Hand-over note: school vibraphone, after the visit to the regional music-school service

The service lends instruments to about sixty schools. It wants a three-octave vibraphone for pupils aged ten and up: tuned metal bars in piano order, resonators below them, and a pedal that lets the notes ring and mutes them all when the foot lifts. No motor or fans, so nothing electrical. Other school suppliers showed interest too; we plan on 400 a year.

What they need:
- **Range and pitch:** C4 to C7 chromatic, each note within 5 cents of equal temperament at A = 442 Hz, to match their other instruments.
- **Height:** playing surface adjustable from 720 to 860 mm by one teacher, without tools.
- **Moving:** it rolls between rooms daily, over door sills, and stands still when played. It passes a doorway 850 mm clear and stands in a store bay 1,350 mm long, measured over everything that sticks out. Two adults carry it up steps, so 35 kg at most.
- **Pedal:** no more than 90 N to hold it fully down, wherever the foot is on the tread. Pupils also stand on it; 250 N on the middle of the tread must do no harm.
- **Rough use:** pupils lean on the ends of the frame. It has to take 200 N downward at any point there, and a push of 100 N along its length at playing height, without tipping or bending anything.
- **Place:** heated classrooms and halls, hard floors, dust, cleaning with a damp cloth.

Cost: works cost no more than 900 euros complete. The service compares us with simple table-top sets and will not pay concert prices.

The designer's answer:

**1. What the schools' numbers mean as loads**

C4 to C7 is 37 bars, 22 naturals and 15 accidentals. C4 at A = 442 Hz is 262.8 Hz. Three load cases count:
- the foot: 250 N on the tread;
- the lean: 200 N on the far end of an end block, 278 mm from its column, gives 200 × 0.278 = 56 N·m;
- the push: 100 N at the top height of 890 mm gives 89 N·m, or 45 N·m for each side of the stand.

**2. Getting the low notes through an 850 mm door**

A plain 10 mm aluminium bar sounding C4 would be about 445 mm long (f ≈ 52/L², L in metres), and its Db4 neighbour 432 mm. Laid end to end with a 6 mm gap they need 883 mm, which is wider than the door. An arch milled under the middle lowers the pitch, so C4 is 290 mm long. The arch also moves the first overtone from 2.76 times the fundamental to 4 times, two octaves up.

Every bar is 32 × 10 mm. Wider bars at a 50 mm pitch would add 21 × 7 = 147 mm and make the instrument 1,363 mm long, too long for the bay. The pitch is 43 mm. One section for all bars also serves the cost aim.

Steel bars are the cheaper stock. The blanks weigh 6.6 kg in aluminium and 19 kg in steel. After the arches are cut, steel still adds about 11 kg and breaks the 35 kg limit. I take 6061-T6.

**3. Holding bars that must not be held**

A 4 mm cord runs through each bar near its two still lines, 21% of the length from each end. Posts between the bars carry it, and a spring keeps each loop taut. Rubber sleeves 10 mm across stand in the 11 mm gaps, so a bar has 0.5 mm of play on each side.

Outer posts are open forks, so a strung row lifts off whole. Inner posts are hooks, because the damper pushes up there. The four end posts of each row bear the cord's pull permanently. Their roots swell to 8 mm to slow the zinc's creep; the stress there is still to be worked out.

**4. Resonators that clear the floor**

An open tube for C4 would be about 633 mm long and, with the bars at 720 mm, would end 55 mm above the floor. A closed tube needs a quarter wave: 343,000/(4 × 262.8) − 0.6 × 16.5 = 316 mm of air. All tubes are 35 × 1 mm. A plug pressed up the bore sets the air column, so tube length needs no precision. Each row is riveted between two strips that rest in rubber.

**5. One felt for both rows**

A damper above the bars would be in the way of the mallets. Both rows have their inner ends at the middle, so one 25 mm wide felt on a steel tube mutes all 37 from below. It overlaps each bar by 9.5 mm.

The beam swings 3.6° on arms pivoted 138 mm away, which leaves about 5.5 mm of clearance at the felt's nearer edge. The spring rate is about 8 N/mm: 108 N at rest, 178 N with the pedal down.

**6. A pedal that sends the foot's weight to the floor**

The strap pulls with about 182 N, 100 mm from the spindle. At 260 mm out the foot needs 182 × 100/260 = 70 N; at the tread's near edge, 226 mm out, it needs 81 N.

A stop in the keyboard would put a standing pupil's weight through the strap: 250 × 242/100 = 605 N. A rubber bumper under the tread lands on the floor instead. The strap can still be set too short, so its hook is 10 mm rod. With 605 N at a reach of 26 mm, the inside of its bend sees about 220 MPa, against a yield of 235 MPa.

**7. Height without tools**

Telescopic legs with clamp screws leave one teacher holding about 20 kg of keyboard while tightening. Two lockable office-chair gas columns of 100 N each roughly float it. They are mass-produced, which serves the cost aim. Their 200 mm stroke gives 690 to 890 mm. A bent-rod lever at each end presses the valve button.

The pedal stays at the floor, so its strap has a cam buckle that must be reset after each change of height. That takes no tool, but a forgotten reset can leave the strap too short; whether the service agrees to this extra step has yet to be asked.

**8. A stand that neither tips nor sways**

Castors stand 600 mm apart under each column. A 25 × 2 mm crossbar ties the two bases and carries the pedal. Its sockets are only 45 mm deep, so two braces take the sway. Each works 261 mm from the joint: 45,000/261 ≈ 170 N, on the safe side, since the stiffness of the joints at the heads is left out.

Bases and heads need bored 1:20 cones for the columns. A welded base would need a separate hub and could distort around the cone. Sand-cast A356, machined afterwards, gives hub and arms in one piece.

**9. A frame that follows the nodes**

The bars shorten by 8 mm per pitch, so the four rails splay at 2.2° and 8.4°. They are maple, 18 × 50 mm, because 88 posts need 15 mm deep glued seats; a thin-walled metal rail would hold them only at its wall. Rails are dowelled to maple end blocks, with steel angles at the outer corners. A steel channel under each block spreads the column head's load over four screws.

**How each family is made**
- Bars: saw, mill the arch, cross-drill, anodise, tune by hand. They leave the mill 15 to 20 cents sharp, because sanding the arch can only lower them.
- Posts, 35,200 a year: die-cast zinc, which repays its tool. Sleeves and plugs: moulded.
- Bases, heads and pedal: sand-cast, with draft, fillets and stock on machined faces. Die-casting tools are hard to justify at 400 to 800 a year.
- Arms, lugs and braces: laser-cut 3 mm plate. Angles, collars and clips: 1.5 mm sheet, bent.
- Levers and hook: bent rod, one bend radius each.
- Bought: gas columns, castors, cord, webbing, buckle, bumper, pedal bushes, screws and pins.

**Putting it together**
1. Weld end nuts and lugs to the crossbar; slide on the clips; bolt on the bases; fit castors and pedal.
2. On the bench, pin each lever in its head, press in the locked column, set the tappet, add the collar. Seat the columns and fit the braces.
3. Join rails and blocks, fit channels, posts, sleeves and damper. Screw the frame to the heads.
4. Rivet the tubes to their strips, press in the plugs and lower the banks in.
5. String the rows. With the damper held down, slide the inner runs into the hooks and drop the outer runs into the forks.
6. Hang the strap and set the bumper about 20 mm above the floor.

**Check against the brief**
- Range: met, 37 notes. The 5 cents: to be tested on every bar at tuning. On the top ten bars only the fundamental is tuned, and near C5 a twisting mode lies close to the overtone.
- 720 to 860 mm: met, 690 to 890 mm.
- Without tools: met. Whether one teacher manages both levers is to be tested, since the button force is not known.
- 850 mm door: met, 746 mm with the castors turned outward.
- 1,350 mm bay: met, 1,216 mm with the castors turned outward.
- Rolling and standing still: 75 mm castors, the two on the player's side with brakes; door sills, and whether two brakes keep it still in play, are to be tested.
- Damp cloth: wood is painted and most steel coated, but the screws are only blackened and may rust; they should be zinc-plated, or zinc-flake coated where they are of 12.9 steel, and that is to be tested.
- Heated rooms, dust, hard floors: the tyres are rubber; the glued maple in dry air and the bushes in dust are to be tested.
- 35 kg: estimated 27.5 kg, to be weighed.
- 90 N pedal: met by calculation, at most 81 N on the tread.
- 250 N on the tread: the bumper takes it, at most about 260 N against its rated 39 kg (380 N); to be tested. With the strap too short, the hook has little margin and should go to 12 mm rod.
- 200 N lean: tipping met, as the load falls at most 44 mm outside the wheels: 9 N·m against more than 60 N·m from the weight. The column sees 56,000/1,139 = 49 MPa; the whole load path is to be tested.
- 100 N push: tipping met, 89 N·m against more than 120 N·m from the weight, with the castors turned inward and the low end heavier. Sway is to be tested.
- 900 euros: not costed; parts, tools and labour must be added up before release. One bar section, one tube size and chair columns serve it.
- Own weak spot: strap stretch and rail sag may cut the felt's clearance to about 2.6 mm, to be tested.

design.py (build123d, millimetres) builds the pieces and their assembly, and ends with product, the parts list, where each made piece names the folder of its shop programs. Its other words: bodies: what moves as one, the first standing still; joins: how the copies of a body hold; joints: a tree, each at 0 in the pose drawn; after: joints that move first; holds_by: the pair that keeps a setting, or hand, or load; stops: copies that meet at the end of a range; loops: pins that close a linkage; followers: pushed along until they touch; rolls: how it runs on the floor; springs: their two ends; order: each copy with the way it comes from, and how far; show: about six seconds of the product at work; along: threaded on before the wire is fixed; in_place: wound, tied or threaded where it sits; carries: the load of its use; yearly: how many are made in a year; spec: the ratings, loads, sizes and flows of such a product. Part 1 of 2:

FILE: design.py
"""Three-octave pedal metallophone, a vibraphone without fans or motor, on a gas-lift stand. The low notes are at +x, the player at +y."""
from math import atan, atan2, ceil, cos, degrees, dist, hypot, radians, sin, sqrt, tan

from build123d import *


# Bars, numbered in semitones from C4
NOTES = [f"{'C Db D Eb E F Gb G Ab A Bb B'.split()[n % 12]}{4 + n // 12}" for n in range(37)]
KEY = (0, 0.5, 1, 1.5, 2, 3, 3.5, 4, 4.5, 5, 5.5, 6)  # place in the octave, in pitches
BAR_W, BAR_T, BAR_BEVEL, BAR_TOP = 32, 10, 0.8, 812
PITCH, LOW_X, LOW_L, SHORTER, ROW_GAP = 43, 457, 290, 8, 6
NODE, CORD_HOLE, CORD_D = 0.21, 4.5, 4  # the cord runs through the nodes, at this part of the length
INNER, MIDDLE, OUTER = NODE, 0.5, 1 - NODE
NATURAL, ACCIDENTAL = 1, -1  # a row is named by its side of y = 0
A4_HZ, SOUND = 442, 343000
ARCH = [  # span and least thickness: each bar is at its pitch, and up to D6 its first overtone lies two octaves above
    (168, 4.22), (161, 4.31), (153, 4.40), (146, 4.50), (138, 4.58), (134, 4.58), (127, 4.66), (120, 4.74), (114, 4.83), (107, 4.90), (100, 4.97), (93, 5.03),
    (92, 5.01), (85, 5.06), (79, 5.11), (72, 5.14), (65, 5.15), (67, 5.15), (61, 5.16), (54, 5.14), (47, 5.09), (40, 5.01), (32, 4.86), (23, 4.61),
    (35, 4.98), (30, 4.90), (24, 4.76), (40, 5.47), (40, 5.57), (40, 5.37), (40, 5.44), (40, 5.51), (40, 5.57), (40, 5.62), (40, 5.66), (40, 5.69), (40, 5.36)]
TUNING_STOCK = 0.05  # left in the arch for the tuner: a bar comes off the mill 15 to 20 cents sharp
CORD_Z = BAR_TOP - BAR_T / 2 + (CORD_HOLE - CORD_D) / 2
CORD_TURN, CORD_TAIL = 7, {ACCIDENTAL: 105, NATURAL: 45}
CORD_SPRING_D, CORD_SPRING_WIRE, CORD_SPRING_L, CORD_SPRING_FREE = 9, 1.2, 62, 48
POST_W, POST_T, POST_TOP, POST_EDGE, CORD_SEAT, HOOK_REACH = 7.6, 3.5, 4.2, 0.6, 4.2, 2.5  # heights count from the cord's middle
POST_ROOT_D, POST_ROOT_TIP, POST_ROOT_END = 8, 3.2, -3  # inside the sleeve
SLEEVE_D, SLEEVE_CHEEK, SLEEVE_TIGHT = 10, 3.5, 0.1
POST_D, POST_DEEP, POST_PLAY, POST_FOOT, POST_KEY_D, POST_KEY_L, POST_KEY_AT = 7, 15, 0.1, 1.5, 2.5, 5, 3.7  # glued into the rail, seated on its foot and aimed by its key

# Frame
COLUMN_X = 530
BLOCK_T, BLOCK_H, BLOCK_TOP, BLOCK_END_R, BLOCK_EDGE_R = 28, 67, 790, 8, 2
LOW, HIGH = 1, -1  # an end is named by its side of x = 0
BLOCK_L = {LOW: 556, HIGH: 322}
FRAME_X, BLOCK_BOTTOM = COLUMN_X - BLOCK_T / 2, BLOCK_TOP - BLOCK_H
RAIL_T, RAIL_H, RAIL_TOP = 18, 50, 781
RAILS = [(row, line) for row in (ACCIDENTAL, NATURAL) for line in (OUTER, INNER)]
RAIL_MID, RAIL_BOTTOM = RAIL_TOP - RAIL_H / 2, RAIL_TOP - RAIL_H
POST_H = CORD_Z - RAIL_TOP
DOWEL_D, DOWEL_L, DOWEL_Z = 6, 30, (-8, 8)  # two at each end of each rail
SHEET, BEND_R = 1.5, 1.5  # angles, collars and clips
PLATE = 3  # channels, arms, braces and lugs
ANGLE_LEG, ANGLE_H, ANGLE_CORNER, ANGLE_HOLE_AT, ANGLE_HOLE_Z = 22, 46, 2, 14, (-17, 17)
SCREW_D, SCREW_HOLE, PILOT, M6_HOLE, M8_HOLE = 2.9, 3.4, 2, 6.6, 9
SHORT_SCREW, MID_SCREW, LONG_SCREW = 16, 25, 32
CHANNEL_L, CHANNEL_W, CHANNEL_H, CHANNEL_R, CHANNEL_CORNER = 280, 31, 18, 3, 4
CHANNEL_SCREW_D, CHANNEL_SCREW_L, CHANNEL_HOLE, CHANNEL_PILOT = 4.8, 45, 5.3, 3.7  # they bear the racking when one column moves alone
CHANNEL_SCREW_Y, NUT_ROOM, RECESS = (100, 130), 16, 10

# Resonators
TUBE_D, TUBE_WALL, BANK_TOP = 35, 1, 780
TUBE_BORE = TUBE_D - 2 * TUBE_WALL
PLUG_H, PLUG_WALL, PLUG_BAND, PLUG_TIGHT, PLUG_SPARE = 8, 1.2, 3, 0.6, 4  # the spare length of tube is for tuning
STRIP_L, STRIP_H, STRIP_T = 1028, 25, 2
RIVET_D, RIVET_HOLE, RIVET_GRIP, RIVET_STAGGER = 3, 3.1, 3.2, 6.5  # one high and one low, so that a tube can't swing
STRIP_Y = (TUBE_D + STRIP_T) / 2
COMB_T, COMB_H, COMB_L, COMB_SLOT = 18, 31, 84, 4
REST_W, REST_TOP_W = 42, 33
COMB_WASHER_T = 0.8
COMB_X = FRAME_X - COMB_T / 2
COMB_SCREWS = {LOW: [(k * STRIP_Y, -12) for k in (-1.5, 0.5)], HIGH: [(y, -12) for y in (-8, 8)]}

# Damper
BEAM_L, BEAM_W, BEAM_H, BEAM_WALL, BEAM_R = 986, 25, 20, 1.5, 3  # section
FELT_T, FELT_SQUEEZE = 10, 2.5  # the bars rise 1 of this on their cords
BEAM_TOP = BAR_TOP - BAR_T + FELT_SQUEEZE - FELT_T
BEAM_BOTTOM = BEAM_TOP - BEAM_H
PIVOT_Y, PIVOT_Z, ARM_W, ARM_EYE, DAMPER_SWING = 138, 740, 14, 20, 3.6
PIN_D, PIN_THREAD, PIN_NECK, PIVOT_L = 8, 11, 2.6, 16  # ISO 7379 shoulder screws
BUSH_D, BUSH_SEAT, BUSH_PLAY = 16, 12, 1
PIVOT_PLATE_T, PIVOT_PLATE_L, PIVOT_PLATE_X = 10, 46, (15, 30)
SPRING_X, SPRING_D, SPRING_WIRE, SPRING_FREE, STUD_L, STUD_HOLE = 50, 30, 3, 51, 85, 6.1
CUP_D, CUP_T, CUP_NOSE, CUP_PILOT = 32, 3, 11.5, 14
WASHER_D, STOP_FELT_D, WASHER_T, STEEL_WASHER_T = 15, 24, 3, 1.6
SPRING_L = BEAM_BOTTOM - RAIL_BOTTOM - 2 * CUP_T
SEAT_L, SEAT_W, SEAT_T, SEAT_SCREW_X = 120, 40, 5, (-12, 12)
STIRRUP_D, STIRRUP_R, STIRRUP_FLAT, STIRRUP_DROP, STIRRUP_TIP, STIRRUP_RISE = 10, 15, 22, 26, 20, 35
STIRRUP_X = STIRRUP_FLAT / 2 + STIRRUP_R
STRAP_W, STRAP_T, STRAP_TAIL = 20, 1.2, 150
BUCKLE_DROP, BUCKLE_L, BUCKLE_BAR = 358, 30, 3

# Stand
DRAFT, WALL, CAST_R = 1.5, 5, 3  # as sand casting needs them
CASTOR_Y, CASTOR_H, TRAIL = 300, 122, 30
WHEEL_D, WHEEL_W, WHEEL_RIM = 75, 25, 56
STEM_D, STEM_L, SPOT_D, SPOT_DEEP = 12, 25, 26, 1.5  # M12 castor stem and its seat
CASTOR_NUT, RACE_D, RACE_H, FORK_W, FORK_T, AXLE_D = 10, 44, 9, 34, 2.5, 8
BASE_W, BASE_HUB_D, BASE_HUB_H, BASE_BOSS_D = 40, 64, 151, 35
BASE_RIB_Y = (90, 124)  # at its foot, and 90 higher
BASE_CORE, BASE_NECK, BASE_NECK_Z = 44, 22, (44, 64)  # the core narrows where the crossbar passes
GAS_TUBE, GAS_ROD, GAS_TUBE_L, GAS_IN, GAS_OUT, GAS_FOOT = 50, 28, 302, 350, 550, 196  # DIN 4550 column, stroke 200
FOOT_CONE, HEAD_CONE, TAPER, CONE_SPARE = 65, 40, 0.05, 5  # self-holding, driven home with 1 kN
BUTTON_D, BUTTON_UP, BUTTON_PRESS = 9, 5, 3
HEAD_Z, HEAD_W, HEAD_HUB_D, HEAD_HUB_H = 628, 22, 38, 75
HEAD_BOSS_Y, HEAD_BOSS_D, HEAD_BOSS_Z = 115, 19, 51
HEAD_ROOM, HEAD_ROOM_H, HEAD_SCREW_L, HEAD_SCREW_Z, HEAD_COUNTERBORE = 24, 60, 45, 58, 11
HEAD_BULGE_D, HEAD_BULGE_X, HEAD_BULGE_H = 20, 12.5, 40
HEAD_H = BLOCK_BOTTOM - PLATE - HEAD_Z
HEAD_TOP = HEAD_H - 6  # room for the heads of the channel's screws
RISE = GAS_FOOT + GAS_OUT - HEAD_CONE - HEAD_Z  # what is left of the stroke
LEVER_D, LEVER_R, LEVER_NOSE, LEVER_NECK, LEVER_GRIP, LEVER_RETURN, LEVER_TILT = 8, 12, 42, 5, 52, 20, 26  # cold-drawn rod
LEVER_X, LEVER_PIN, LEVER_BOSS_D, LEVER_WAY, LEVER_STOP, LEVER_SWING = 19, 3, 20, 12, 17, 13.1
TAPPET_D, TAPPET_L, TAPPET_OUT, TAPPET_GAP, KEY_HOLE = 4, 12, 7.5, 1.5, 5  # set once, with the cone driven home; the gap takes up any later bedding
LEVER_Z = HEAD_CONE + BUTTON_UP + TAPPET_GAP + TAPPET_OUT
CROSSBAR_D, CROSSBAR_WALL, CROSSBAR_Z, BOLT_WAY = 25, 2, 148, 17
SOCKET_D, SOCKET_X, BOLT_SEAT_X, NUT_FLANGE, NUT_SPIGOT = 25.3, 13, 22, 10, 8  # the crossbar passes the hub's axis and bears in both its walls
KEY_PIN_D, KEY_PIN_L, KEY_PIN_OUT, KEY_PIN_AT = 4, 12, 5, 8.5  # keeps the lugs plumb and the bases in line
CROSSBAR_L = 2 * (COLUMN_X + SOCKET_X - NUT_FLANGE)
BAND_W, BAND_FLAT, EAR_GAP = 18, 2, 4  # the flat lies between the ring and each ear's bend
COLLAR_Z, COLLAR_EAR, COLLAR_HOLE, CLIP_X, CLIP_EAR = 486, 41, 3, 200, 31
BRACE_TOP, BRACE_FOOT = (COLUMN_X - COLLAR_EAR, COLLAR_Z), (CLIP_X, CROSSBAR_Z + CLIP_EAR)

# Pedal
PEDAL_Z, PEDAL_TILT = 116, -7.5
PEDAL_L, PEDAL_SPAN, PEDAL_T, PEDAL_W, BARREL_D = 272, 350, 6, 51, 18
WINDOW_Y, WINDOW_W, WINDOW_L, KEEL_H = 155, 26, 130, 16
PEDAL_RIB_X, PEDAL_RIB_Y, PEDAL_RIB_W, PEDAL_RIB_H, PEDAL_RIB_RISE = (16.5, 26), 253, 9, 20, 0.2
LUG_GAP, LUG_W, PEDAL_SCREW_L = 53.5, 30, 70
PEDAL_BUSH_BORE, PEDAL_BUSH_D, PEDAL_BUSH_L, PEDAL_BUSH_FLANGE, PEDAL_BUSH_T, BARREL_STOCK = 10, 12, 10, 18, 1, 1.5
SPINDLE_D, SPINDLE_BORE = PEDAL_BUSH_BORE - 0.05, 7
STRAP_ARM, STRAP_PIN_D, STRAP_PIN_Z, STRAP_PIN_L, PEDAL_SWING = 111, 6, 11, 50, 4.8
BUMPER_Y, BUMPER_D, BUMPER_H, BUMPER_STUD, BUMPER_STUD_L = 242, 30, 20, 8, 20  # lands flat on the floor and ends the stroke
HORN_D, HORN_H, HORN_GAP, HORN_PAD_D, HORN_PAD_WALL, HORN_PAD_L = 14, 38, 3, 21, 4, 20
HORN_Y = (CROSSBAR_Z - PEDAL_Z) * sin(radians(PEDAL_TILT)) + (CROSSBAR_D + HORN_D) / 2 + HORN_PAD_WALL + HORN_GAP
PEDAL_DOWN = radians(PEDAL_SWING - PEDAL_TILT)
BUMPER_SEAT = Plane((0, BUMPER_Y, (PEDAL_Z - BUMPER_H - BUMPER_Y * sin(PEDAL_DOWN)) / cos(PEDAL_DOWN)), z_dir=(0, -sin(PEDAL_DOWN), -cos(PEDAL_DOWN)))
PEDAL_AT = Location((0, 0, PEDAL_Z), (PEDAL_TILT, 180, 0))
STRAP_TOP = (0, BEAM_BOTTOM - STIRRUP_DROP)
STRAP_FOOT = tuple((PEDAL_AT * Pos(0, STRAP_ARM, STRAP_PIN_Z)).position)[1:]

UP, DOWN = (Align.CENTER, Align.CENTER, Align.MIN), (Align.CENTER, Align.CENTER, Align.MAX)
BOTH = (-1, 1)


# ---- Layout of the keyboard
def note_x(n):
    return LOW_X - PITCH * (7 * (n // 12) + KEY[n % 12])


def row_of(n):
    return ACCIDENTAL if KEY[n % 12] % 1 else NATURAL


def notes(row):
    return [n for n in range(len(NOTES)) if row_of(n) == row]


def bar_length(x):
    return LOW_L - SHORTER * (LOW_X - x) / PITCH


def line_y(row, line, x):
    """Where the line through one part of every bar's length lies at x."""
    return row * (ROW_GAP / 2 + line * bar_length(x))


def slant(row, line):
    return row * atan(line * SHORTER / PITCH)


def on_line(row, line, x, z):
    return Location((x, line_y(row, line, x), z), (0, 0, degrees(slant(row, line))))


def posts_x(row):
    return sorted({note_x(n) + side * PITCH / 2 for n in notes(row) for side in BOTH})


def post_at(row, line, x):
    """On the cord, with +y away from the row's other run."""
    return on_line(row, line, x, CORD_Z) * Rot(0, 0, 0 if (row > 0) == (line == OUTER) else 180)


def air_column(n):
    """A quarter wave, less the correction for the open end."""
    return SOUND / (A4_HZ * 2 ** ((n - 9) / 12)) / 4 - 0.6 * TUBE_BORE / 2


def tube_length(n):
    return max(round(1.08 * air_column(n) + 6), ceil(air_column(n) + PLUG_H + PLUG_SPARE))


def bar_at(n):
    return Pos(note_x(n), line_y(row_of(n), MIDDLE, note_x(n)), BAR_TOP)


def tube_at(n):
    return on_line(row_of(n), MIDDLE, note_x(n), BANK_TOP)


def facing(at, way):
    return Plane(at, z_dir=way).location


def drill(holes, point=0):
    """Each hole is (mouth, way in, diameter, depth); point is the length of the drill's tip, in diameters."""
    add([facing(at, way) * turned((0, -2), (d / 2, -2), (d / 2, depth), (0, depth + point * d)) for at, way, d, depth in holes], mode=Mode.SUBTRACT)


def turned(*points):
    with BuildPart() as part:
        with BuildSketch(Plane.XZ):
            Polygon(*points, align=None)
        revolve(axis=Axis.Z)
    return part.part


def ring(d, bore, top, bottom=0):
    return turned((bore / 2, bottom), (d / 2, bottom), (d / 2, top), (bore / 2, top))


def rounded(*corners):
    """A face from corners (u, v) or (u, v, radius)."""
    with BuildSketch() as face:
        Polygon(*[c[:2] for c in corners], align=None)
        for u, v, r in [c for c in corners if c[2:]]:
            fillet(face.vertices().sort_by_distance((u, v, 0))[0], r)
    return face.sketch


# ---- Bars and their suspension
def bar_holes(n):
    row, length = row_of(n), bar_length(note_x(n))
    ways = {line: Vector(1, tan(slant(row, line)), 0) for line in (INNER, OUTER)}
    return [(Vector(0, row * (line - MIDDLE) * length, -BAR_T / 2) - way * BAR_W / 2, way.normalized(), CORD_HOLE, BAR_W + 3) for line, way in ways.items()]


def make_bar(n):
    span, least = ARCH[n]
    with BuildPart() as bar:
        Box(BAR_W, bar_length(note_x(n)), BAR_T, align=DOWN)
        chamfer(bar.edges().group_by(Axis.Z)[-1], BAR_BEVEL)
        with BuildSketch(Plane.YZ):
            with BuildLine():
                arch = ThreePointArc((-span / 2, -BAR_T), (0, -least), (span / 2, -BAR_T))
                Line(arch @ 1, arch @ 0)
            make_face()
        extrude(amount=BAR_W, both=True, mode=Mode.SUBTRACT)
        drill(bar_holes(n))
    return bar.part


def post_root():
    """A post swells toward its foot, since those at the ends of a row bear the cord's pull for good"""
    foot = POST_FOOT - POST_H
    return turned((0, foot), (POST_ROOT_D / 2, foot), (POST_ROOT_TIP / 2, POST_ROOT_END), (0, POST_ROOT_END))


def make_post(line):
    """An outer post is an open fork. An inner one is a hook, which holds the cord down against the damper.
    A strung row is laid on 5 toward the middle and drawn outward: the inner run slides into the hooks, and the outer drops into the forks."""
    w, seat, floor, foot = POST_W / 2, CORD_SEAT / 2, -CORD_D / 2, POST_FOOT - POST_H
    fork = [(-seat, POST_TOP, 0.8), (-seat, floor, 2), (seat, floor, 2), (seat, POST_TOP, 0.8), (w, POST_TOP, 0.8)]
    hook = [(HOOK_REACH, POST_TOP, 0.8), (HOOK_REACH, floor + CORD_SEAT, 0.8), (-seat, floor + CORD_SEAT, 2), (-seat, floor, 2), (w, floor, 0.8)]
    r, tip = (POST_D - POST_PLAY) / 2, -POST_H - POST_DEEP
    with BuildPart() as post:
        with BuildSketch(Plane.YZ):
            add(rounded((w, foot), (-w, foot), (-w, POST_TOP, 0.8), *(fork if line == OUTER else hook)))
        extrude(amount=POST_T / 2, both=True)
        chamfer([e for face in post.faces().filter_by(Plane.YZ) for e in face.edges() if e.center().Z > foot + 1], POST_EDGE)
        add(turned((0, tip), (r - 0.8, tip), (r, tip + 2), (r, -POST_H), (SLEEVE_D / 2, -POST_H), (SLEEVE_D / 2, foot), (0, foot)))
        add(post_root())
        with Locations((0, -POST_KEY_AT, -POST_H)):
            Cylinder((POST_KEY_D - POST_PLAY) / 2, POST_KEY_L, align=DOWN)
    return post.part


def make_sleeve():
    """Keeps the bars off the post: it reaches up to the cord all round."""
    with BuildPart() as sleeve:
        with BuildSketch(Plane.XY.offset(SLEEVE_CHEEK)):
            Circle(SLEEVE_D / 2)
            RectangleRounded(POST_T - SLEEVE_TIGHT, POST_W - SLEEVE_TIGHT, POST_EDGE, mode=Mode.SUBTRACT)
        extrude(amount=POST_FOOT - POST_H - SLEEVE_CHEEK)
        add(post_root(), mode=Mode.SUBTRACT)
        with Locations((0, (SLEEVE_D - CORD_SEAT) / 2, -CORD_D / 2)):
            Box(2 * SLEEVE_D, SLEEVE_D, SLEEVE_D, align=UP, mode=Mode.SUBTRACT)
    return sleeve.part


def cord_ends(row):
    x = posts_x(row)[-1]
    return [Vector(x + CORD_TURN, line_y(row, MIDDLE, x) + side * CORD_SPRING_L / 2, CORD_Z) for side in (-row, row)]


def make_cord(row):
    high, low = posts_x(row)[0] - CORD_TURN, posts_x(row)[-1] + CORD_TURN
    corners = [(x, line_y(row, line, x), CORD_Z) for x, line in ((low, INNER), (high, INNER), (high, OUTER), (low, OUTER))]
    knots = [end + (0, side * 1.7 * CORD_D, 0) for end, side in zip(cord_ends(row), (-row, row))]
    with BuildPart() as cord:
        with BuildLine() as path:
            FilletPolyline(knots[0], *corners, knots[1], radius=3)
        with BuildSketch(Plane(path.line @ 0, z_dir=path.line % 0)):
            Circle(CORD_D / 2)
        sweep()
        with Locations(*[facing(knot, (1, 0, -6)) for knot in knots]):
            Sphere(CORD_D)
            Cylinder(CORD_D / 2, CORD_TAIL[row], align=UP)
        with Locations(*[facing(end, (1, 0, 0)) for end in cord_ends(row)]):  # through the spring's hooks
            Torus((CORD_D + CORD_SPRING_WIRE) / 2, CORD_D / 2)
    return cord.part


def make_cord_spring():
    return ring(CORD_SPRING_D, CORD_SPRING_D - 2 * CORD_SPRING_WIRE, CORD_SPRING_L)


# ---- Frame
def angle_at(row, end):
    """The corner between an outer rail's outer face and an end block."""
    x = end * FRAME_X
    return Location((x, line_y(row, OUTER, x) + row * RAIL_T / 2 / cos(slant(row, OUTER)), RAIL_MID), (90 - 90 * row, 90 + 90 * end, 0))


def angle_opening(end):
    return 90 + end * degrees(slant(NATURAL, OUTER))


def angle_screws(end):
    """In the angle's own frame: two screws into the block, then two into the rail."""
    legs = [(Rot(0, 0, 90), -1), (Rot(0, 0, 90 - angle_opening(end)), 1)]
    return [leg * facing((ANGLE_HOLE_AT, side * SHEET, z), (0, side, 0)) for leg, side in legs for z in ANGLE_HOLE_Z]


def corner_screws(row, end):
    return [angle_at(row, end) * screw for screw in angle_screws(end)]


def seat_screws(row):
    return [facing((SPRING_X + x, line_y(row, INNER, SPRING_X + x), RAIL_BOTTOM - SEAT_T), (0, 0, -1)) for x in SEAT_SCREW_X]


def comb_at(row, end):
    return Pos(end * COMB_X, line_y(row, MIDDLE, end * COMB_X), BANK_TOP)


def comb_screws(row, end):
    return [comb_at(row, end) * facing((-end * (COMB_T / 2 + COMB_WASHER_T), y, z), (-end, 0, 0)) for y, z in COMB_SCREWS[end]]


def channel_screws(end):
    return [facing((end * COLUMN_X, side * y, BLOCK_BOTTOM - PLATE), (0, 0, -1)) for side in BOTH for y in CHANNEL_SCREW_Y]


def dowels(row, line, end):
    return [facing((end * FRAME_X, line_y(row, line, end * FRAME_X), RAIL_MID + z), (-end, 0, 0)) for z in DOWEL_Z]


def weld_nuts(end):
    return [facing((end * COLUMN_X, side * HEAD_BOSS_Y, BLOCK_BOTTOM), (0, 0, -1)) for side in BOTH]


def pivot_at(end):
    """The face of a pivot plate, which stands at the high end and lies under the comb at the low end."""
    return Plane((end * (FRAME_X - PIVOT_PLATE_T), PIVOT_Y, PIVOT_Z), x_dir=(0, 0, 1) if end == HIGH else (0, 1, 0), z_dir=(-end, 0, 0)).location


def plate_screws(end):
    return [pivot_at(end) * Pos(x, 0, 0) for x in PIVOT_PLATE_X]


def holes_for(piece, fasteners, d, depth, through=0):
    """Holes, in the frame of the piece, under fasteners that first pass through something else."""
    planes = [Plane(piece.inverse() * place) for place in fasteners]
    return [(p.origin - p.z_dir * through, -p.z_dir, d, depth) for p in planes]


def rail_at(row, line):
    return on_line(row, line, 0, RAIL_TOP)

def rail_holes(row, line):
    rail, posts = rail_at(row, line), [post_at(row, line, x) for x in posts_x(row)]
    holes = holes_for(rail, [p * Pos(0, -POST_KEY_AT, 0) for p in posts], POST_KEY_D, POST_KEY_L + 1, POST_H) + holes_for(rail, posts, POST_D, POST_DEEP + 1, POST_H)
    for end in BOTH:
        holes += holes_for(rail, [p * Rot(180, 0, 0) for p in dowels(row, line, end)], DOWEL_D, DOWEL_L / 2 + 1)
        if line == OUTER:
            holes += holes_for(rail, corner_screws(row, end)[2:], PILOT, SHORT_SCREW - 1, SHEET)
    return holes + (holes_for(rail, seat_screws(row), PILOT, MID_SCREW - 3, SEAT_T) if line == INNER else [])


def make_rail(row, line):
    half, mitre = FRAME_X / cos(slant(row, line)), RAIL_T / 2 * tan(slant(row, line))
    with BuildPart() as rail:
        with BuildSketch():
            Polygon((-half - mitre, -RAIL_T / 2), (half - mitre, -RAIL_T / 2), (half + mitre, RAIL_T / 2), (-half + mitre, RAIL_T / 2), align=None)
        extrude(amount=-RAIL_H)
        drill(rail_holes(row, line), point=0.3)
    return rail.part


def block_at(end):
    return Pos(end * COLUMN_X, 0, BLOCK_TOP)


def block_holes(end):
    block = block_at(end)
    holes = holes_for(block, weld_nuts(end), NUT_ROOM, RECESS) + holes_for(block, channel_screws(end), CHANNEL_PILOT, CHANNEL_SCREW_L - PLATE + 2, PLATE)
    holes += holes_for(block, [pivot_at(end)], M6_HOLE, RECESS, PIVOT_PLATE_T) + holes_for(block, plate_screws(end), PILOT, LONG_SCREW - PIVOT_PLATE_T + 2, PIVOT_PLATE_T)
    holes += holes_for(block, [p for rail in RAILS for p in dowels(*rail, end)], DOWEL_D, DOWEL_L / 2 + 1)
    for row in BOTH:
        holes += holes_for(block, corner_screws(row, end)[:2], PILOT, SHORT_SCREW, SHEET) + holes_for(block, comb_screws(row, end), PILOT, SHORT_SCREW, COMB_T + COMB_WASHER_T)
    return holes


def make_block(end):
    with BuildPart() as block:
        with BuildSketch():
            RectangleRounded(BLOCK_T, BLOCK_L[end], BLOCK_END_R)
        extrude(amount=-BLOCK_H)
        with BuildSketch(Plane.XZ), Locations((0, -BLOCK_H / 2)):
            RectangleRounded(BLOCK_T, BLOCK_H, BLOCK_EDGE_R)
        extrude(amount=BLOCK_L[end], both=True, mode=Mode.INTERSECT)
        drill(block_holes(end))
    return block.part


def make_angle(end):
    opening = angle_opening(end)
    way = Vector(sin(radians(opening)), cos(radians(opening)))
    back, inside = Vector(-way.Y, way.X) * SHEET, Vector(SHEET, SHEET / tan(radians(opening / 2)))
    with BuildPart() as angle:
        with BuildSketch():
            add(rounded((0, 0, BEND_R + SHEET), tuple(way * ANGLE_LEG)[:2], tuple(way * ANGLE_LEG + back)[:2], (inside.X, inside.Y, BEND_R), (SHEET, ANGLE_LEG), (0, ANGLE_LEG)))
        extrude(amount=ANGLE_H / 2, both=True)
        fillet(angle.edges().filter_by(lambda e: abs(e.length - SHEET) < 0.01), ANGLE_CORNER)
        drill(holes_for(Pos(), angle_screws(end), SCREW_HOLE, SHEET))
    return angle.part


CHANNEL_HOLES = [(side * y, d) for y, d in ((HEAD_BOSS_Y, M6_HOLE), *[(y, CHANNEL_HOLE) for y in CHANNEL_SCREW_Y]) for side in BOTH]


def make_channel():
    """Lies under an end block and drops over the column head."""
    with BuildPart() as channel:
        with BuildSketch(Plane.XZ):
            for inset, mode in ((0, Mode.ADD), (PLATE, Mode.SUBTRACT)):
                x, r = CHANNEL_W / 2 - inset, CHANNEL_R + PLATE - inset
                add(rounded((-x, -CHANNEL_H), (x, -CHANNEL_H), (x, -inset, r), (-x, -inset, r)), mode=mode)
        extrude(amount=CHANNEL_L / 2, both=True)
        fillet(channel.edges().filter_by(Axis.X).group_by(Axis.Z)[0], CHANNEL_CORNER)
        drill([((0, y, 0), (0, 0, -1), d, PLATE) for y, d in CHANNEL_HOLES])
    return channel.part


# ---- Resonators
def tube_holes():
    return [((0, side * TUBE_D / 2, side * RIVET_STAGGER - STRIP_H / 2), (0, -side, 0), RIVET_HOLE, 3) for side in BOTH]


def make_tube(n):
    with BuildPart() as tube:
        with BuildSketch():
            Circle(TUBE_D / 2)
            Circle(TUBE_BORE / 2, mode=Mode.SUBTRACT)
        extrude(amount=-tube_length(n))
        drill(tube_holes())
    return tube.part


def make_plug():
    """A cup whose thin skirt springs against the bore; it is pressed up the tube until the air column is in tune."""
    r, lean = (TUBE_BORE + PLUG_TIGHT) / 2, 0.6
    return turned((0, 0), (r - lean, 0), (r, PLUG_BAND - PLUG_H), (r, -PLUG_H), (r - PLUG_WALL, -PLUG_H), (r - PLUG_WALL - lean, -PLUG_WALL), (0, -PLUG_WALL))


def strip_holes(row):
    return [((note_x(n) / cos(slant(row, MIDDLE)), STRIP_T / 2, RIVET_STAGGER), (0, -1, 0), RIVET_HOLE, STRIP_T + 2) for n in notes(row)]


def strip_at(row, side):
    return on_line(row, MIDDLE, 0, BANK_TOP - STRIP_H / 2) * Rot(90 - 90 * side, 0, 0) * Pos(0, STRIP_Y, 0)


def make_strip(row):
    with BuildPart() as strip:
        Box(STRIP_L, STRIP_T, STRIP_H)
        drill(strip_holes(row))
    return strip.part


def make_comb():
    """Carries the low end of a bank in two of its four notches."""
    with BuildPart() as comb:
        with BuildSketch(Plane.YZ):
            with Locations((-STRIP_Y / 2, -COMB_H / 2)):
                RectangleRounded(COMB_L, COMB_H, 1)
            with Locations(*[(k * STRIP_Y, 0) for k in (-2, -1, 0, 1)]):
                Rectangle(COMB_SLOT, 2 * STRIP_H, mode=Mode.SUBTRACT)
            with Locations(*COMB_SCREWS[LOW]):
                Circle(SCREW_HOLE / 2, mode=Mode.SUBTRACT)
        extrude(amount=COMB_T / 2, both=True)
    return comb.part


def make_rest():
    """Carries the high end of a bank, a strip on each shoulder."""
    with BuildPart() as rest:
        with BuildSketch(Plane.YZ):
            with Locations((0, -COMB_H / 2)):
                RectangleRounded(REST_TOP_W, COMB_H, 1)
            with Locations((0, -(COMB_H + STRIP_H) / 2)):
                RectangleRounded(REST_W, COMB_H - STRIP_H, 0.5)
            with Locations(*COMB_SCREWS[HIGH]):
                Circle(SCREW_HOLE / 2, mode=Mode.SUBTRACT)
        extrude(amount=COMB_T / 2, both=True)
    return rest.part


# ---- Damper
BEAM_HOLES = [((-SPRING_X, 0, 0), (0, 0, 1), 4, BEAM_WALL + 2),  # a vent for welding, and the seats of stud and stirrup
              *[((x, 0, 0), (0, 0, 1), d, BEAM_H + 4) for x, d in ((SPRING_X, STUD_HOLE), (STIRRUP_X, STIRRUP_D + 0.1))]]


def make_beam():
    with BuildPart() as beam:
        with BuildSketch(Plane.YZ), Locations((0, BEAM_H / 2)):
            RectangleRounded(BEAM_W, BEAM_H, BEAM_R)
            offset(amount=-BEAM_WALL, mode=Mode.SUBTRACT)
        extrude(amount=BEAM_L / 2, both=True)
        drill(BEAM_HOLES)
    return beam.part


def make_felt():
    with BuildPart() as felt:
        Box(BEAM_L, BEAM_W, FELT_T, align=UP)
    return felt.part


def make_arm():
    """Closes the beam's end and reaches under the rails to its pivot"""
    eye, y, top = ARM_EYE / 2, -PIVOT_Y, BEAM_TOP - PIVOT_Z
    neck = RAIL_BOTTOM - 3 - PIVOT_Z
    with BuildPart() as arm:
        with BuildSketch():
            add(rounded((y - BEAM_W / 2, top), (y - BEAM_W / 2, neck - ARM_W, 12), (eye, neck - ARM_W, 12), (eye, 0), (-eye, 0), (-eye, neck, 3), (y + BEAM_W / 2, neck, 3), (y + BEAM_W / 2, top)))
            Circle(eye)
            Circle(BUSH_SEAT / 2, mode=Mode.SUBTRACT)
        extrude(amount=PLATE / 2, both=True)
    return arm.part


def make_pivot_plate():
    """Tapped M6 for the damper's shoulder screw"""
    with BuildPart() as plate:
        with BuildSketch():
            with Locations((PIVOT_PLATE_X[1] / 2, 0)):
                Rectangle(PIVOT_PLATE_L, BUSH_D)
            Circle(3, mode=Mode.SUBTRACT)
            with Locations(*[(x, 0) for x in PIVOT_PLATE_X]):
                Circle(SCREW_HOLE / 2, mode=Mode.SUBTRACT)
        extrude(amount=-PIVOT_PLATE_T)
    return plate.part


def bush_profile():
    bore, seat, shoulder, length = PIN_D / 2 + 0.05, BUSH_SEAT / 2 + 0.04, FRAME_X - PIVOT_PLATE_T - BEAM_L / 2 - PLATE, PIVOT_L - BUSH_PLAY
    return [(bore, length), (seat - 0.5, length), (seat, length - 0.5), (seat, shoulder), (BUSH_D / 2, shoulder), (BUSH_D / 2, BUSH_PLAY), (bore, BUSH_PLAY)]


def make_bush():
    return turned(*bush_profile())


def cup_profile(lower):
    """Centres the spring; the two noses meet on a felt washer only past the stroke, if the strap is set too short."""
    bore, guide, nose = 5 if lower else 4, SPRING_D / 2 - SPRING_WIRE - 0.3, CUP_T + CUP_NOSE
    back = [(CUP_PILOT / 2 - 0.1, 0), (CUP_PILOT / 2 - 0.1, -SEAT_T), (bore, -SEAT_T)] if lower else [(bore, 0)]
    return [(bore, nose), (WASHER_D / 2, nose), (guide, CUP_T + 3), (guide, CUP_T), (CUP_D / 2, CUP_T), (CUP_D / 2, 0), *back]


def make_cup(lower):
    return turned(*cup_profile(lower))


def make_spring():
    return ring(SPRING_D, SPRING_D - 2 * SPRING_WIRE, SPRING_L)


def make_felt_washer():
    return ring(WASHER_D, 5.6, WASHER_T)


def make_stop_felt():
    """Bears on the underside of the spring seat when the damper is up"""
    return ring(STOP_FELT_D, 6, WASHER_T)


SEAT_HOLES = [(p.position.X - SPRING_X, p.position.Y) for row in BOTH for p in seat_screws(row)]


def make_seat():
    """Bridges the inner rails under the spring"""
    with BuildPart() as seat:
        with BuildSketch():
            RectangleRounded(SEAT_W, SEAT_L, 4)
            Circle(CUP_PILOT / 2, mode=Mode.SUBTRACT)
            with Locations(*SEAT_HOLES):
                Circle(SCREW_HOLE / 2, mode=Mode.SUBTRACT)
        extrude(amount=SEAT_T)
    return seat.part


def wire(d, radius, *corners):
    with BuildPart() as bent:
        with BuildLine() as path:
            FilletPolyline(*corners, radius=radius)
        with BuildSketch(Plane(path.line @ 0, z_dir=path.line % 0)):
            Circle(d / 2)
        sweep()
    return bent.part


def make_stirrup():
    """A hook, open away from the spring, off which the strap's eye slips; its leg passes through both walls of the beam"""
    rise = radians(STIRRUP_RISE)
    lead = STIRRUP_R * tan(rise / 2)
    corner = Vector(-STIRRUP_FLAT / 2 - lead, 0, -STIRRUP_DROP)
    return wire(STIRRUP_D, STIRRUP_R, (STIRRUP_X, 0, BEAM_H), (STIRRUP_X, 0, -STIRRUP_DROP), corner, corner + Vector(-cos(rise), 0, sin(rise)) * (lead + STIRRUP_TIP))


STRAP_SPAN = dist(STRAP_TOP, STRAP_FOOT)


def strap_eye(r):
    """Webbing folded round a bar of radius r and sewn; the run leaves upward along u = 0."""
    with BuildSketch() as eye:
        with Locations((-r, 0)):
            Circle(r + STRAP_T)
            Polygon((r, 0), (r + STRAP_T, 0), (r + STRAP_T, 45), (r - STRAP_T, 45), (r - STRAP_T, 6 * r), (-0.95 * (r + STRAP_T), 0.3 * (r + STRAP_T)), align=None)
            Circle(r, mode=Mode.SUBTRACT)
            Polygon((r, 0), (r, 5 * r), (-0.9 * r, 0.3 * r), align=None, mode=Mode.SUBTRACT)
    return eye.sketch


def make_strap(length, bar, end_bar=0):
    """Its origin is the bar in its first eye."""
    with BuildPart() as strap:
        with BuildSketch(Plane.YZ), Locations((bar / 2, 0)):
            Rectangle(STRAP_T, length, align=Align.MIN)
            add(strap_eye(bar / 2))
            if end_bar:
                add(Pos(0, length) * strap_eye(end_bar / 2).mirror(Plane.XZ))
        extrude(amount=STRAP_W / 2, both=True)
    return strap.part


def make_buckle():
    """A cam buckle: the upper strap is sewn round its bar, and its cam bites the lower strap."""
    r = STRAP_PIN_D / 2
    with BuildPart() as buckle:
        with Locations((0, -1, 5)):
            Box(STRAP_W + 5, 14, BUCKLE_L, align=DOWN)
        fillet(buckle.edges().filter_by(Axis.X), 3)
        with BuildSketch(Plane.YZ):
            Polygon((-r - STRAP_T, 6), (-r - STRAP_T, -BUCKLE_L), (-r, -BUCKLE_L), (-r, -6), (7, -6), (7, 6), align=None)
            with Locations(((STIRRUP_D - BUCKLE_BAR) / 2, 0)):
                Circle(BUCKLE_BAR / 2, mode=Mode.SUBTRACT)
            with Locations((-8, 10 - BUCKLE_L)):  # under the cam's thumb edge
                Rectangle(4, 2)
        extrude(amount=STRAP_W / 2 + 0.2, both=True, mode=Mode.SUBTRACT)
    return buckle.part


# ---- Castings; base and head part at x = 0, the pedal at z = 0
def drafted(sketch, height):
    with BuildPart() as prism:
        extrude(sketch, amount=height, taper=DRAFT)
    return prism.part


def cast_round(d, y, z0, z1):
    """An upright boss whose ends have draft."""
    with BuildPart() as boss:
        add(Plane.YZ * drafted(rounded((y - d, z0), (y + d, z0), (y + d, z1), (y - d, z1)), d))
        mirror(about=Plane.YZ)
        with Locations((0, y, z0 - 1)):
            Cylinder(d / 2, z1 - z0 + 2, align=UP, mode=Mode.INTERSECT)
    return boss.part


def blend(d, y, height):
    """A boss with fillets toward the web."""
    with BuildPart() as boss:
        with BuildSketch(Plane.XY.offset(-10)) as plan, Locations((0, y)):
            Circle(d / 2)
            with Locations((0, -d / 2 if y else d / 2)):
                Rectangle(WALL - 0.4, 16)
            fillet(plan.vertices().filter_by(lambda v: abs(hypot(v.X, v.Y - y) - d / 2) < 0.01 and 1 < abs(v.X) < WALL), CAST_R)
        extrude(amount=height + 10)
    return boss.part


def ribbed_arms(outline, bays, window, width, hub_d, hub_z, boss_y, boss_d):
    """A hub with two I-section arms: flanges round the bays, a web with a window, and a boss at each tip."""
    side = Plane.YZ.offset(-width / 2)
    with BuildSketch() as tip:
        add(bays)
        split(bisect_by=Plane.YZ.offset(boss_y))
    with BuildPart() as hollows:
        add(side * drafted(bays, (width - WALL) / 2))
        fillet(hollows.edges().group_by(Axis.X)[-1], CAST_R - 1)
        add(side * drafted(tip.sketch, width / 2))
        add([blend(hub_d - 0.2, 0, hub_z[1] - 1), blend(boss_d, boss_y, 200)], mode=Mode.SUBTRACT)
        mirror(about=Plane.YZ)
    with BuildPart() as arms:
        add(Plane.YZ * drafted(outline, width / 2))
        mirror(about=Plane.YZ)
        with BuildSketch():
            SlotCenterToCenter(2 * boss_y, width, rotation=90)
        extrude(amount=200, both=True, mode=Mode.INTERSECT)
        add(hollows.part, mode=Mode.SUBTRACT)
        with BuildSketch(Plane.YZ), Locations(window[0]):
            SlotOverall(*window[1:])
        extrude(amount=WALL, both=True, mode=Mode.SUBTRACT)
        mirror(about=Plane.XZ)
        add(cast_round(hub_d, 0, *hub_z))
    return arms.part


def base_casting():
    tip, (foot, top) = CASTOR_Y + BASE_W, BASE_RIB_Y
    outline = rounded((20, 8), (270, -SPOT_DEEP), (tip, -SPOT_DEEP), (tip, 38), (59, 80, 100), (42, BASE_HUB_H, 4), (20, BASE_HUB_H))
    with BuildSketch() as bays:
        add(rounded((10, 14, 3), (270, 3.5), (tip, 3.5), (tip, 33), (55, 76, 92), (38.5, BASE_HUB_H - 7, 3), (10, BASE_HUB_H - 7, 3)))
        Polygon((foot, 0), (foot + WALL, 0), (top + WALL, 90), (top, 90), align=None, mode=Mode.SUBTRACT)  # the rib
        fillet(bays.vertices().filter_by(lambda v: 85 < v.X < 130 and (v.Y < 15 or 60 < v.Y < 76)), CAST_R)
    return ribbed_arms(outline, bays.sketch, ((180, 36), 75, 16, -7), BASE_W, BASE_HUB_D, (-SPOT_DEEP, BASE_HUB_H), CASTOR_Y, BASE_BOSS_D)


def base_bore():
    """Radius and height of the DIN 4550 foot cone, 1 to 20, and of the clear mouth above it."""
    foot, r = GAS_FOOT - CASTOR_H, GAS_TUBE / 2 - 0.01
    return [(r - TAPER * (FOOT_CONE + CONE_SPARE) / 2, foot - CONE_SPARE), (r, foot + FOOT_CONE), (r + 0.4, foot + FOOT_CONE), (r + 0.4, BASE_HUB_H + 1)]


def base_core():
    """Radius and height of the cored way under the cone."""
    return [(BASE_NECK / 2, -5), (BASE_NECK / 2, BASE_NECK_Z[0]), (BASE_CORE / 2, BASE_NECK_Z[1]), (BASE_CORE / 2, base_bore()[0][1])]


def make_base():
    z, r = CROSSBAR_Z - CASTOR_H, BASE_HUB_D / 2
    with BuildPart() as base:
        add(base_casting())
        add(turned((0, -5), *base_core(), *base_bore(), (0, BASE_HUB_H + 1)), mode=Mode.SUBTRACT)
        drill([((-r, 0, z), (1, 0, 0), SOCKET_D, r + SOCKET_X), ((SOCKET_X, 0, z - KEY_PIN_AT), (1, 0, 0), KEY_PIN_D + 0.2, KEY_PIN_OUT + 0.5)])
        drill([((r, 0, z), (-1, 0, 0), M8_HOLE, r), ((r, 0, z), (-1, 0, 0), BOLT_WAY, r - BOLT_SEAT_X)])
        drill([((0, side * CASTOR_Y, 0), (0, 0, 1), d, depth) for side in BOTH for d, depth in ((SPOT_D, 0), (STEM_D, STEM_L + 3))])
    return base.part


def head_casting():
    tip, top = HEAD_BOSS_Y + HEAD_W, HEAD_TOP
    outline = rounded((14, 0), (27, 0), (31, 35, 22), (tip, HEAD_BOSS_Z + 3), (tip, top), (-2, top), (-2, 20))
    bay = rounded((8, -8, 3), (21, -8, 3), (26.5, 39.5, 27), (tip, HEAD_BOSS_Z + 8), (tip, top - WALL), (8, top - WALL, 3))
    with BuildPart() as head:
        add(ribbed_arms(outline, bay, ((78, 66), 34, 12, 6), HEAD_W, HEAD_HUB_D, (0, HEAD_HUB_H), HEAD_BOSS_Y, HEAD_BOSS_D))
        for side in BOTH:  # pads, with stock for facing
            add(cast_round(HEAD_BOSS_D, side * HEAD_BOSS_Y, top - 2, HEAD_H + 2.5))
        with Locations(facing((0, 0, LEVER_Z), (1, 0, 0))):
            Cone(LEVER_BOSS_D / 2 + 0.6, LEVER_BOSS_D / 2 - 0.1, LEVER_X + 4, align=UP)
        r = HEAD_BULGE_D / 2
        for side, high in ((-1, HEAD_BULGE_H), (1, LEVER_Z)):  # the hub swells under both of the lever's holes
            add(Pos(side * HEAD_BULGE_X, 0, 0) * turned((0, 1), (r / 2, 1), (r, 1.5), (r, high - 8), (r / 2, high), (0, high)))
    return head.part


def head_bore():
    """Radius and height of the DIN 4550 head cone, 1 to 20."""
    r = GAS_ROD / 2 - 0.01
    return [(r + TAPER / 2, -1), (r - TAPER * (HEAD_CONE + CONE_SPARE) / 2, HEAD_CONE + CONE_SPARE)]

def lever_holes():
    """The lever's way in, the hole whose top and bottom are its stops, its pin's hole, and the way for the tappet's key."""
    return [((LEVER_X + 4, 0, LEVER_Z), (-1, 0, 0), LEVER_WAY, 15), ((-HEAD_HUB_D / 2, 0, LEVER_Z - (LEVER_STOP - LEVER_D) / 2), (1, 0, 0), LEVER_STOP, 14),
            ((LEVER_X, -LEVER_BOSS_D / 2, LEVER_Z), (0, 1, 0), LEVER_PIN, LEVER_BOSS_D + 2), ((0, 0, HEAD_TOP), (0, 0, -1), KEY_HOLE, HEAD_H - HEAD_ROOM_H)]


def make_head():
    with BuildPart() as head:
        add(head_casting())
        split(bisect_by=Plane.XY.offset(HEAD_H), keep=Keep.BOTTOM)
        room = [(HEAD_ROOM / 2, HEAD_CONE + CONE_SPARE), (HEAD_ROOM / 2, HEAD_ROOM_H), (0, HEAD_ROOM_H + 0.3 * HEAD_ROOM)]
        add(turned((0, -1), *head_bore(), *room), mode=Mode.SUBTRACT)
        drill(lever_holes())
        drill([((0, side * HEAD_BOSS_Y, 0), (0, 0, 1), d, depth) for side in BOTH for d, depth in ((HEAD_COUNTERBORE, HEAD_SCREW_Z), (M6_HOLE, HEAD_H))])
    return head.part


LEVER_HOLES = [((0, -LEVER_D / 2, 0), (0, 1, 0), LEVER_PIN + 0.2, LEVER_D + 2), ((-LEVER_X, 0, LEVER_D / 2), (0, 0, -1), TAPPET_D, LEVER_D + 4)]


def make_lever(end):
    """Its pin is the origin; lifting the loop outward presses the tappet in its nose on the column's button."""
    x, drop = LEVER_NECK + LEVER_R, LEVER_GRIP + 2 * LEVER_R
    with BuildPart() as lever:
        add(Rot(end * LEVER_TILT, 0, 0) * wire(LEVER_D, LEVER_R, (-LEVER_NOSE, 0, 0), (x, 0, 0), (x, 0, -drop), (LEVER_NECK - LEVER_RETURN, 0, -drop)))
        drill(LEVER_HOLES)
    return lever.part


def pedal_horn():
    """Stands clear of the crossbar in playing; its pad catches the pedal if the foot slips off"""
    r = HORN_D / 2
    with BuildPart() as horn:
        with BuildSketch(Plane.XZ):
            add(rounded((0, -HORN_H), (r, -HORN_H), (r + 1, 0, CAST_R), (r + 5, 0), (r + 5, 2), (0, 2)))
        revolve(axis=Axis.Z)
    return Pos(0, HORN_Y, 0) * horn.part


def make_horn_pad():
    """Rubber tube, stretched over the horn"""
    return ring(HORN_PAD_D, HORN_PAD_D - 2 * HORN_PAD_WALL, HORN_PAD_L)


def bumper_boss():
    """Reaches down from under the tread to carry the bumper"""
    r, top = BUMPER_D / 2, BUMPER_SEAT.origin.Z + BUMPER_D / 4
    with BuildPart() as boss:
        with BuildSketch(Plane.YZ), Locations((BUMPER_Y, PEDAL_T)):
            add(rounded((0, -1), (r + 5, -1), (r + 5, 0), (r + 1.2, 0, CAST_R), (r, top - PEDAL_T), (0, top - PEDAL_T)))
        revolve(axis=Axis((0, BUMPER_Y, 0), (0, 0, 1)))
        split(bisect_by=BUMPER_SEAT)
    return boss.part


def pedal_casting():
    """Lies on its tread, ribs up."""
    w, tip = PEDAL_W / 2, PEDAL_SPAN / 2
    half = [(w - 2, -PEDAL_T), (w + 8, 110, 200), (66, 226, 90), (tip, 244, 6), (tip, PEDAL_L - 10, 8)]
    with BuildSketch() as ribs:
        with Locations((0, PEDAL_RIB_Y)):
            SlotOverall(PEDAL_SPAN - 60, PEDAL_RIB_W)
        for side in BOTH:
            root, end = Vector(side * PEDAL_RIB_X[0], 2), Vector(side * PEDAL_RIB_X[1], PEDAL_RIB_Y - 1)
            SlotCenterPoint((root + end) / 2, end, PEDAL_RIB_W)
        fillet(ribs.vertices().filter_by(lambda v: abs(abs(v.Y - PEDAL_RIB_Y) - PEDAL_RIB_W / 2) < 0.01 and abs(v.X) < PEDAL_W), CAST_R)
    with BuildSketch() as keel:
        SlotCenterPoint((0, 42), (0, 5.5), WALL)
    with BuildSketch() as window, Locations((0, WINDOW_Y)):
        RectangleRounded(WINDOW_W, WINDOW_L, 8)
    with BuildSketch(Plane.YZ) as root:  # fillets from the barrel into both faces of the plate
        Rectangle(BARREL_D, PEDAL_T, align=Align.MIN)
        Circle(BARREL_D / 2)
        fillet(root.vertices().filter_by(lambda v: v.X > 0 and abs(hypot(v.X, v.Y) - BARREL_D / 2) < 0.01), CAST_R)
    with BuildPart() as pedal:
        add(drafted(rounded(*half, (0, PEDAL_L, 1500), *[(-x, *rest) for x, *rest in reversed(half)]), PEDAL_T))
        add(drafted(ribs.sketch, PEDAL_RIB_H))
        split(bisect_by=Plane((0, 0, BARREL_D / 2 + 1), z_dir=(0, -PEDAL_RIB_RISE, 1)), keep=Keep.BOTTOM)  # the ribs run out into the barrel
        add(drafted(keel.sketch, KEEL_H))
        fillet([e for rib in pedal.faces().filter_by(Plane.XY).group_by(Axis.Z)[1][0].inner_wires() for e in rib.edges()], CAST_R - 1)
        add(Location((0, 0, PEDAL_T), (0, 180, 0)) * drafted(window.sketch, PEDAL_T), mode=Mode.SUBTRACT)
        add(Rot(0, 90, 0) * cast_round(BARREL_D, 0, -w - BARREL_STOCK, w + BARREL_STOCK))
        extrude(root.sketch, amount=w - 2, both=True)
        add([pedal_horn(), bumper_boss()])
    return pedal.part


PEDAL_FACES = [((side * (PEDAL_W / 2 + BARREL_STOCK), 0, 0), (-side, 0, 0), BARREL_D + 2, BARREL_STOCK) for side in BOTH]
PEDAL_HOLES = [*[((-PEDAL_W / 2, y, z), (1, 0, 0), d, PEDAL_W + 6) for y, z, d in ((0, 0, PEDAL_BUSH_D), (STRAP_ARM, STRAP_PIN_Z, STRAP_PIN_D))],
               (BUMPER_SEAT.origin, BUMPER_SEAT.z_dir, BUMPER_STUD, BUMPER_STUD_L + 2)]


def make_pedal():
    """It hangs on the strap when it is up, and stands on its bumper when it is down."""
    with BuildPart() as pedal:
        add(pedal_casting())
        drill(PEDAL_FACES)
        drill(PEDAL_HOLES)
    return pedal.part


def make_spindle():
    """Clamped between the lugs by the pedal's screw; the pedal's bushes run on it"""
    return ring(SPINDLE_D, SPINDLE_BORE, LUG_GAP / 2, -LUG_GAP / 2)


# ---- Crossbar and braces
def make_crossbar():
    return ring(CROSSBAR_D, CROSSBAR_D - 2 * CROSSBAR_WALL, CROSSBAR_L / 2, -CROSSBAR_L / 2)


def end_nut_profile():
    r, spigot = CROSSBAR_D / 2, CROSSBAR_D / 2 - CROSSBAR_WALL - 0.1
    return [(4, NUT_SPIGOT), (spigot - 0.5, NUT_SPIGOT), (spigot, NUT_SPIGOT - 0.5), (spigot, 0), (r, 0), (r, -NUT_FLANGE), (4, -NUT_FLANGE)]


KEY_PIN_HOLE = ((KEY_PIN_AT, 0, -NUT_FLANGE), (0, 0, 1), KEY_PIN_D, KEY_PIN_L - KEY_PIN_OUT)


def make_end_nut():
    """Tapped M8, welded into the crossbar's end in the jig that sets the lugs, and dressed flush"""
    with BuildPart() as nut:
        add(turned(*end_nut_profile()))
        drill([KEY_PIN_HOLE])
    return nut.part


def make_lug():
    rise = CROSSBAR_Z - PEDAL_Z
    with BuildPart() as lug:
        with BuildSketch():
            add(rounded((-11, -11, 9), (11, -11, 9), (LUG_W / 2, rise - 5, 1), (-LUG_W / 2, rise - 5, 1)))
            Circle(M6_HOLE / 2, mode=Mode.SUBTRACT)
            with Locations((0, rise)):
                Circle(CROSSBAR_D / 2, mode=Mode.SUBTRACT)
        extrude(amount=PLATE / 2, both=True)
    return lug.part


def band_layout(d):
    """The angle at which a band's ring ends, and the x at which its ears run straight."""
    reach, y = d / 2 + SHEET + BEND_R, EAR_GAP / 2 + SHEET + BEND_R
    x = sqrt(reach**2 + BAND_FLAT**2 - y**2)
    return degrees(atan2(y, x) + atan2(BAND_FLAT, reach)), x


def make_band(d, ear):
    """A collar or clip; the brace's bolt draws its ears together."""
    start, r = band_layout(d)[0], (d + SHEET) / 2
    with BuildPart() as band:
        with BuildSketch():
            with BuildLine() as middle:
                arc = CenterArc((0, 0), r, 180, start - 180)
                flat = PolarLine(arc @ 1, BAND_FLAT, direction=arc % 1)
                bend = JernArc(flat @ 1, flat % 1, BEND_R + SHEET / 2, 90 - start)
                PolarLine(bend @ 1, ear, 0)
            trace(line_width=SHEET)
            mirror(about=Plane.XZ)
        extrude(amount=BAND_W / 2, both=True)
        with BuildSketch(Plane.XZ):
            SlotCenterToCenter(2 * ear, BAND_W)
            with Locations((ear, 0)):
                Circle(M6_HOLE / 2, mode=Mode.SUBTRACT)
        extrude(amount=d, both=True, mode=Mode.INTERSECT)
        if d == GAS_TUBE:
            drill([((0, side * (d / 2 + SHEET), 0), (0, -side, 0), COLLAR_HOLE, 2 * SHEET) for side in BOTH])
    return band.part


def make_brace():
    span = dist(BRACE_TOP, BRACE_FOOT)
    with BuildPart() as brace:
        with BuildSketch():
            SlotCenterToCenter(span, BAND_W)
            with GridLocations(span, 0, 2, 1):
                Circle(M6_HOLE / 2, mode=Mode.SUBTRACT)
        extrude(amount=PLATE / 2, both=True)
    return brace.part


# ---- Bought units
def make_gas_tube():
    r, foot, guide = GAS_TUBE / 2, (GAS_TUBE - TAPER * FOOT_CONE) / 2, GAS_ROD / 2 + 0.05
    return turned((0, 0), (foot, 0), (r, FOOT_CONE), (r, GAS_TUBE_L - 1), (r - 1, GAS_TUBE_L), (guide, GAS_TUBE_L), (guide, GAS_TUBE_L - 65), (foot - 1.8, GAS_TUBE_L - 65), (foot - 1.8, 3), (0, 3))


def make_gas_cylinder():
    r, low, cone, top, well = GAS_ROD / 2, GAS_OUT - GAS_IN + 8, GAS_OUT - HEAD_CONE, GAS_ROD / 2 - TAPER * HEAD_CONE / 2, BUTTON_D / 2 + 0.1
    return turned((0, cone - 5), (r - 2.4, cone - 5), (r - 2.4, low), (r, low), (r, cone), (top, GAS_OUT - 1), (top - 1, GAS_OUT), (well, GAS_OUT), (well, GAS_OUT - 12), (0, GAS_OUT - 12))


def make_gas_button():
    r, top = BUTTON_D / 2, GAS_OUT + BUTTON_UP
    return turned((0, top - 13), (r, top - 13), (r, top - 1), (r - 1, top), (0, top))


AXLE = (TRAIL, 0, WHEEL_D / 2 - CASTOR_H)
FORK_TOP = -CASTOR_NUT - RACE_H - 0.2


def make_castor_head():
    with BuildPart() as head:
        with Locations((0, 0, -CASTOR_NUT)):
            Cylinder(RACE_D / 2, RACE_H, align=DOWN)
        fillet(head.edges().filter_by(GeomType.CIRCLE), 4)
        with BuildSketch():
            RegularPolygon(19 / 2, 6, major_radius=False)
        extrude(amount=-CASTOR_NUT)
        rivet = FORK_TOP - RACE_H - FORK_T - 0.2
        add(turned((0, STEM_L), (STEM_D / 2 - 1, STEM_L), (STEM_D / 2, STEM_L - 1), (STEM_D / 2, rivet), (9, rivet), (9, rivet - 2), (0, rivet - 2)))
    return head.part
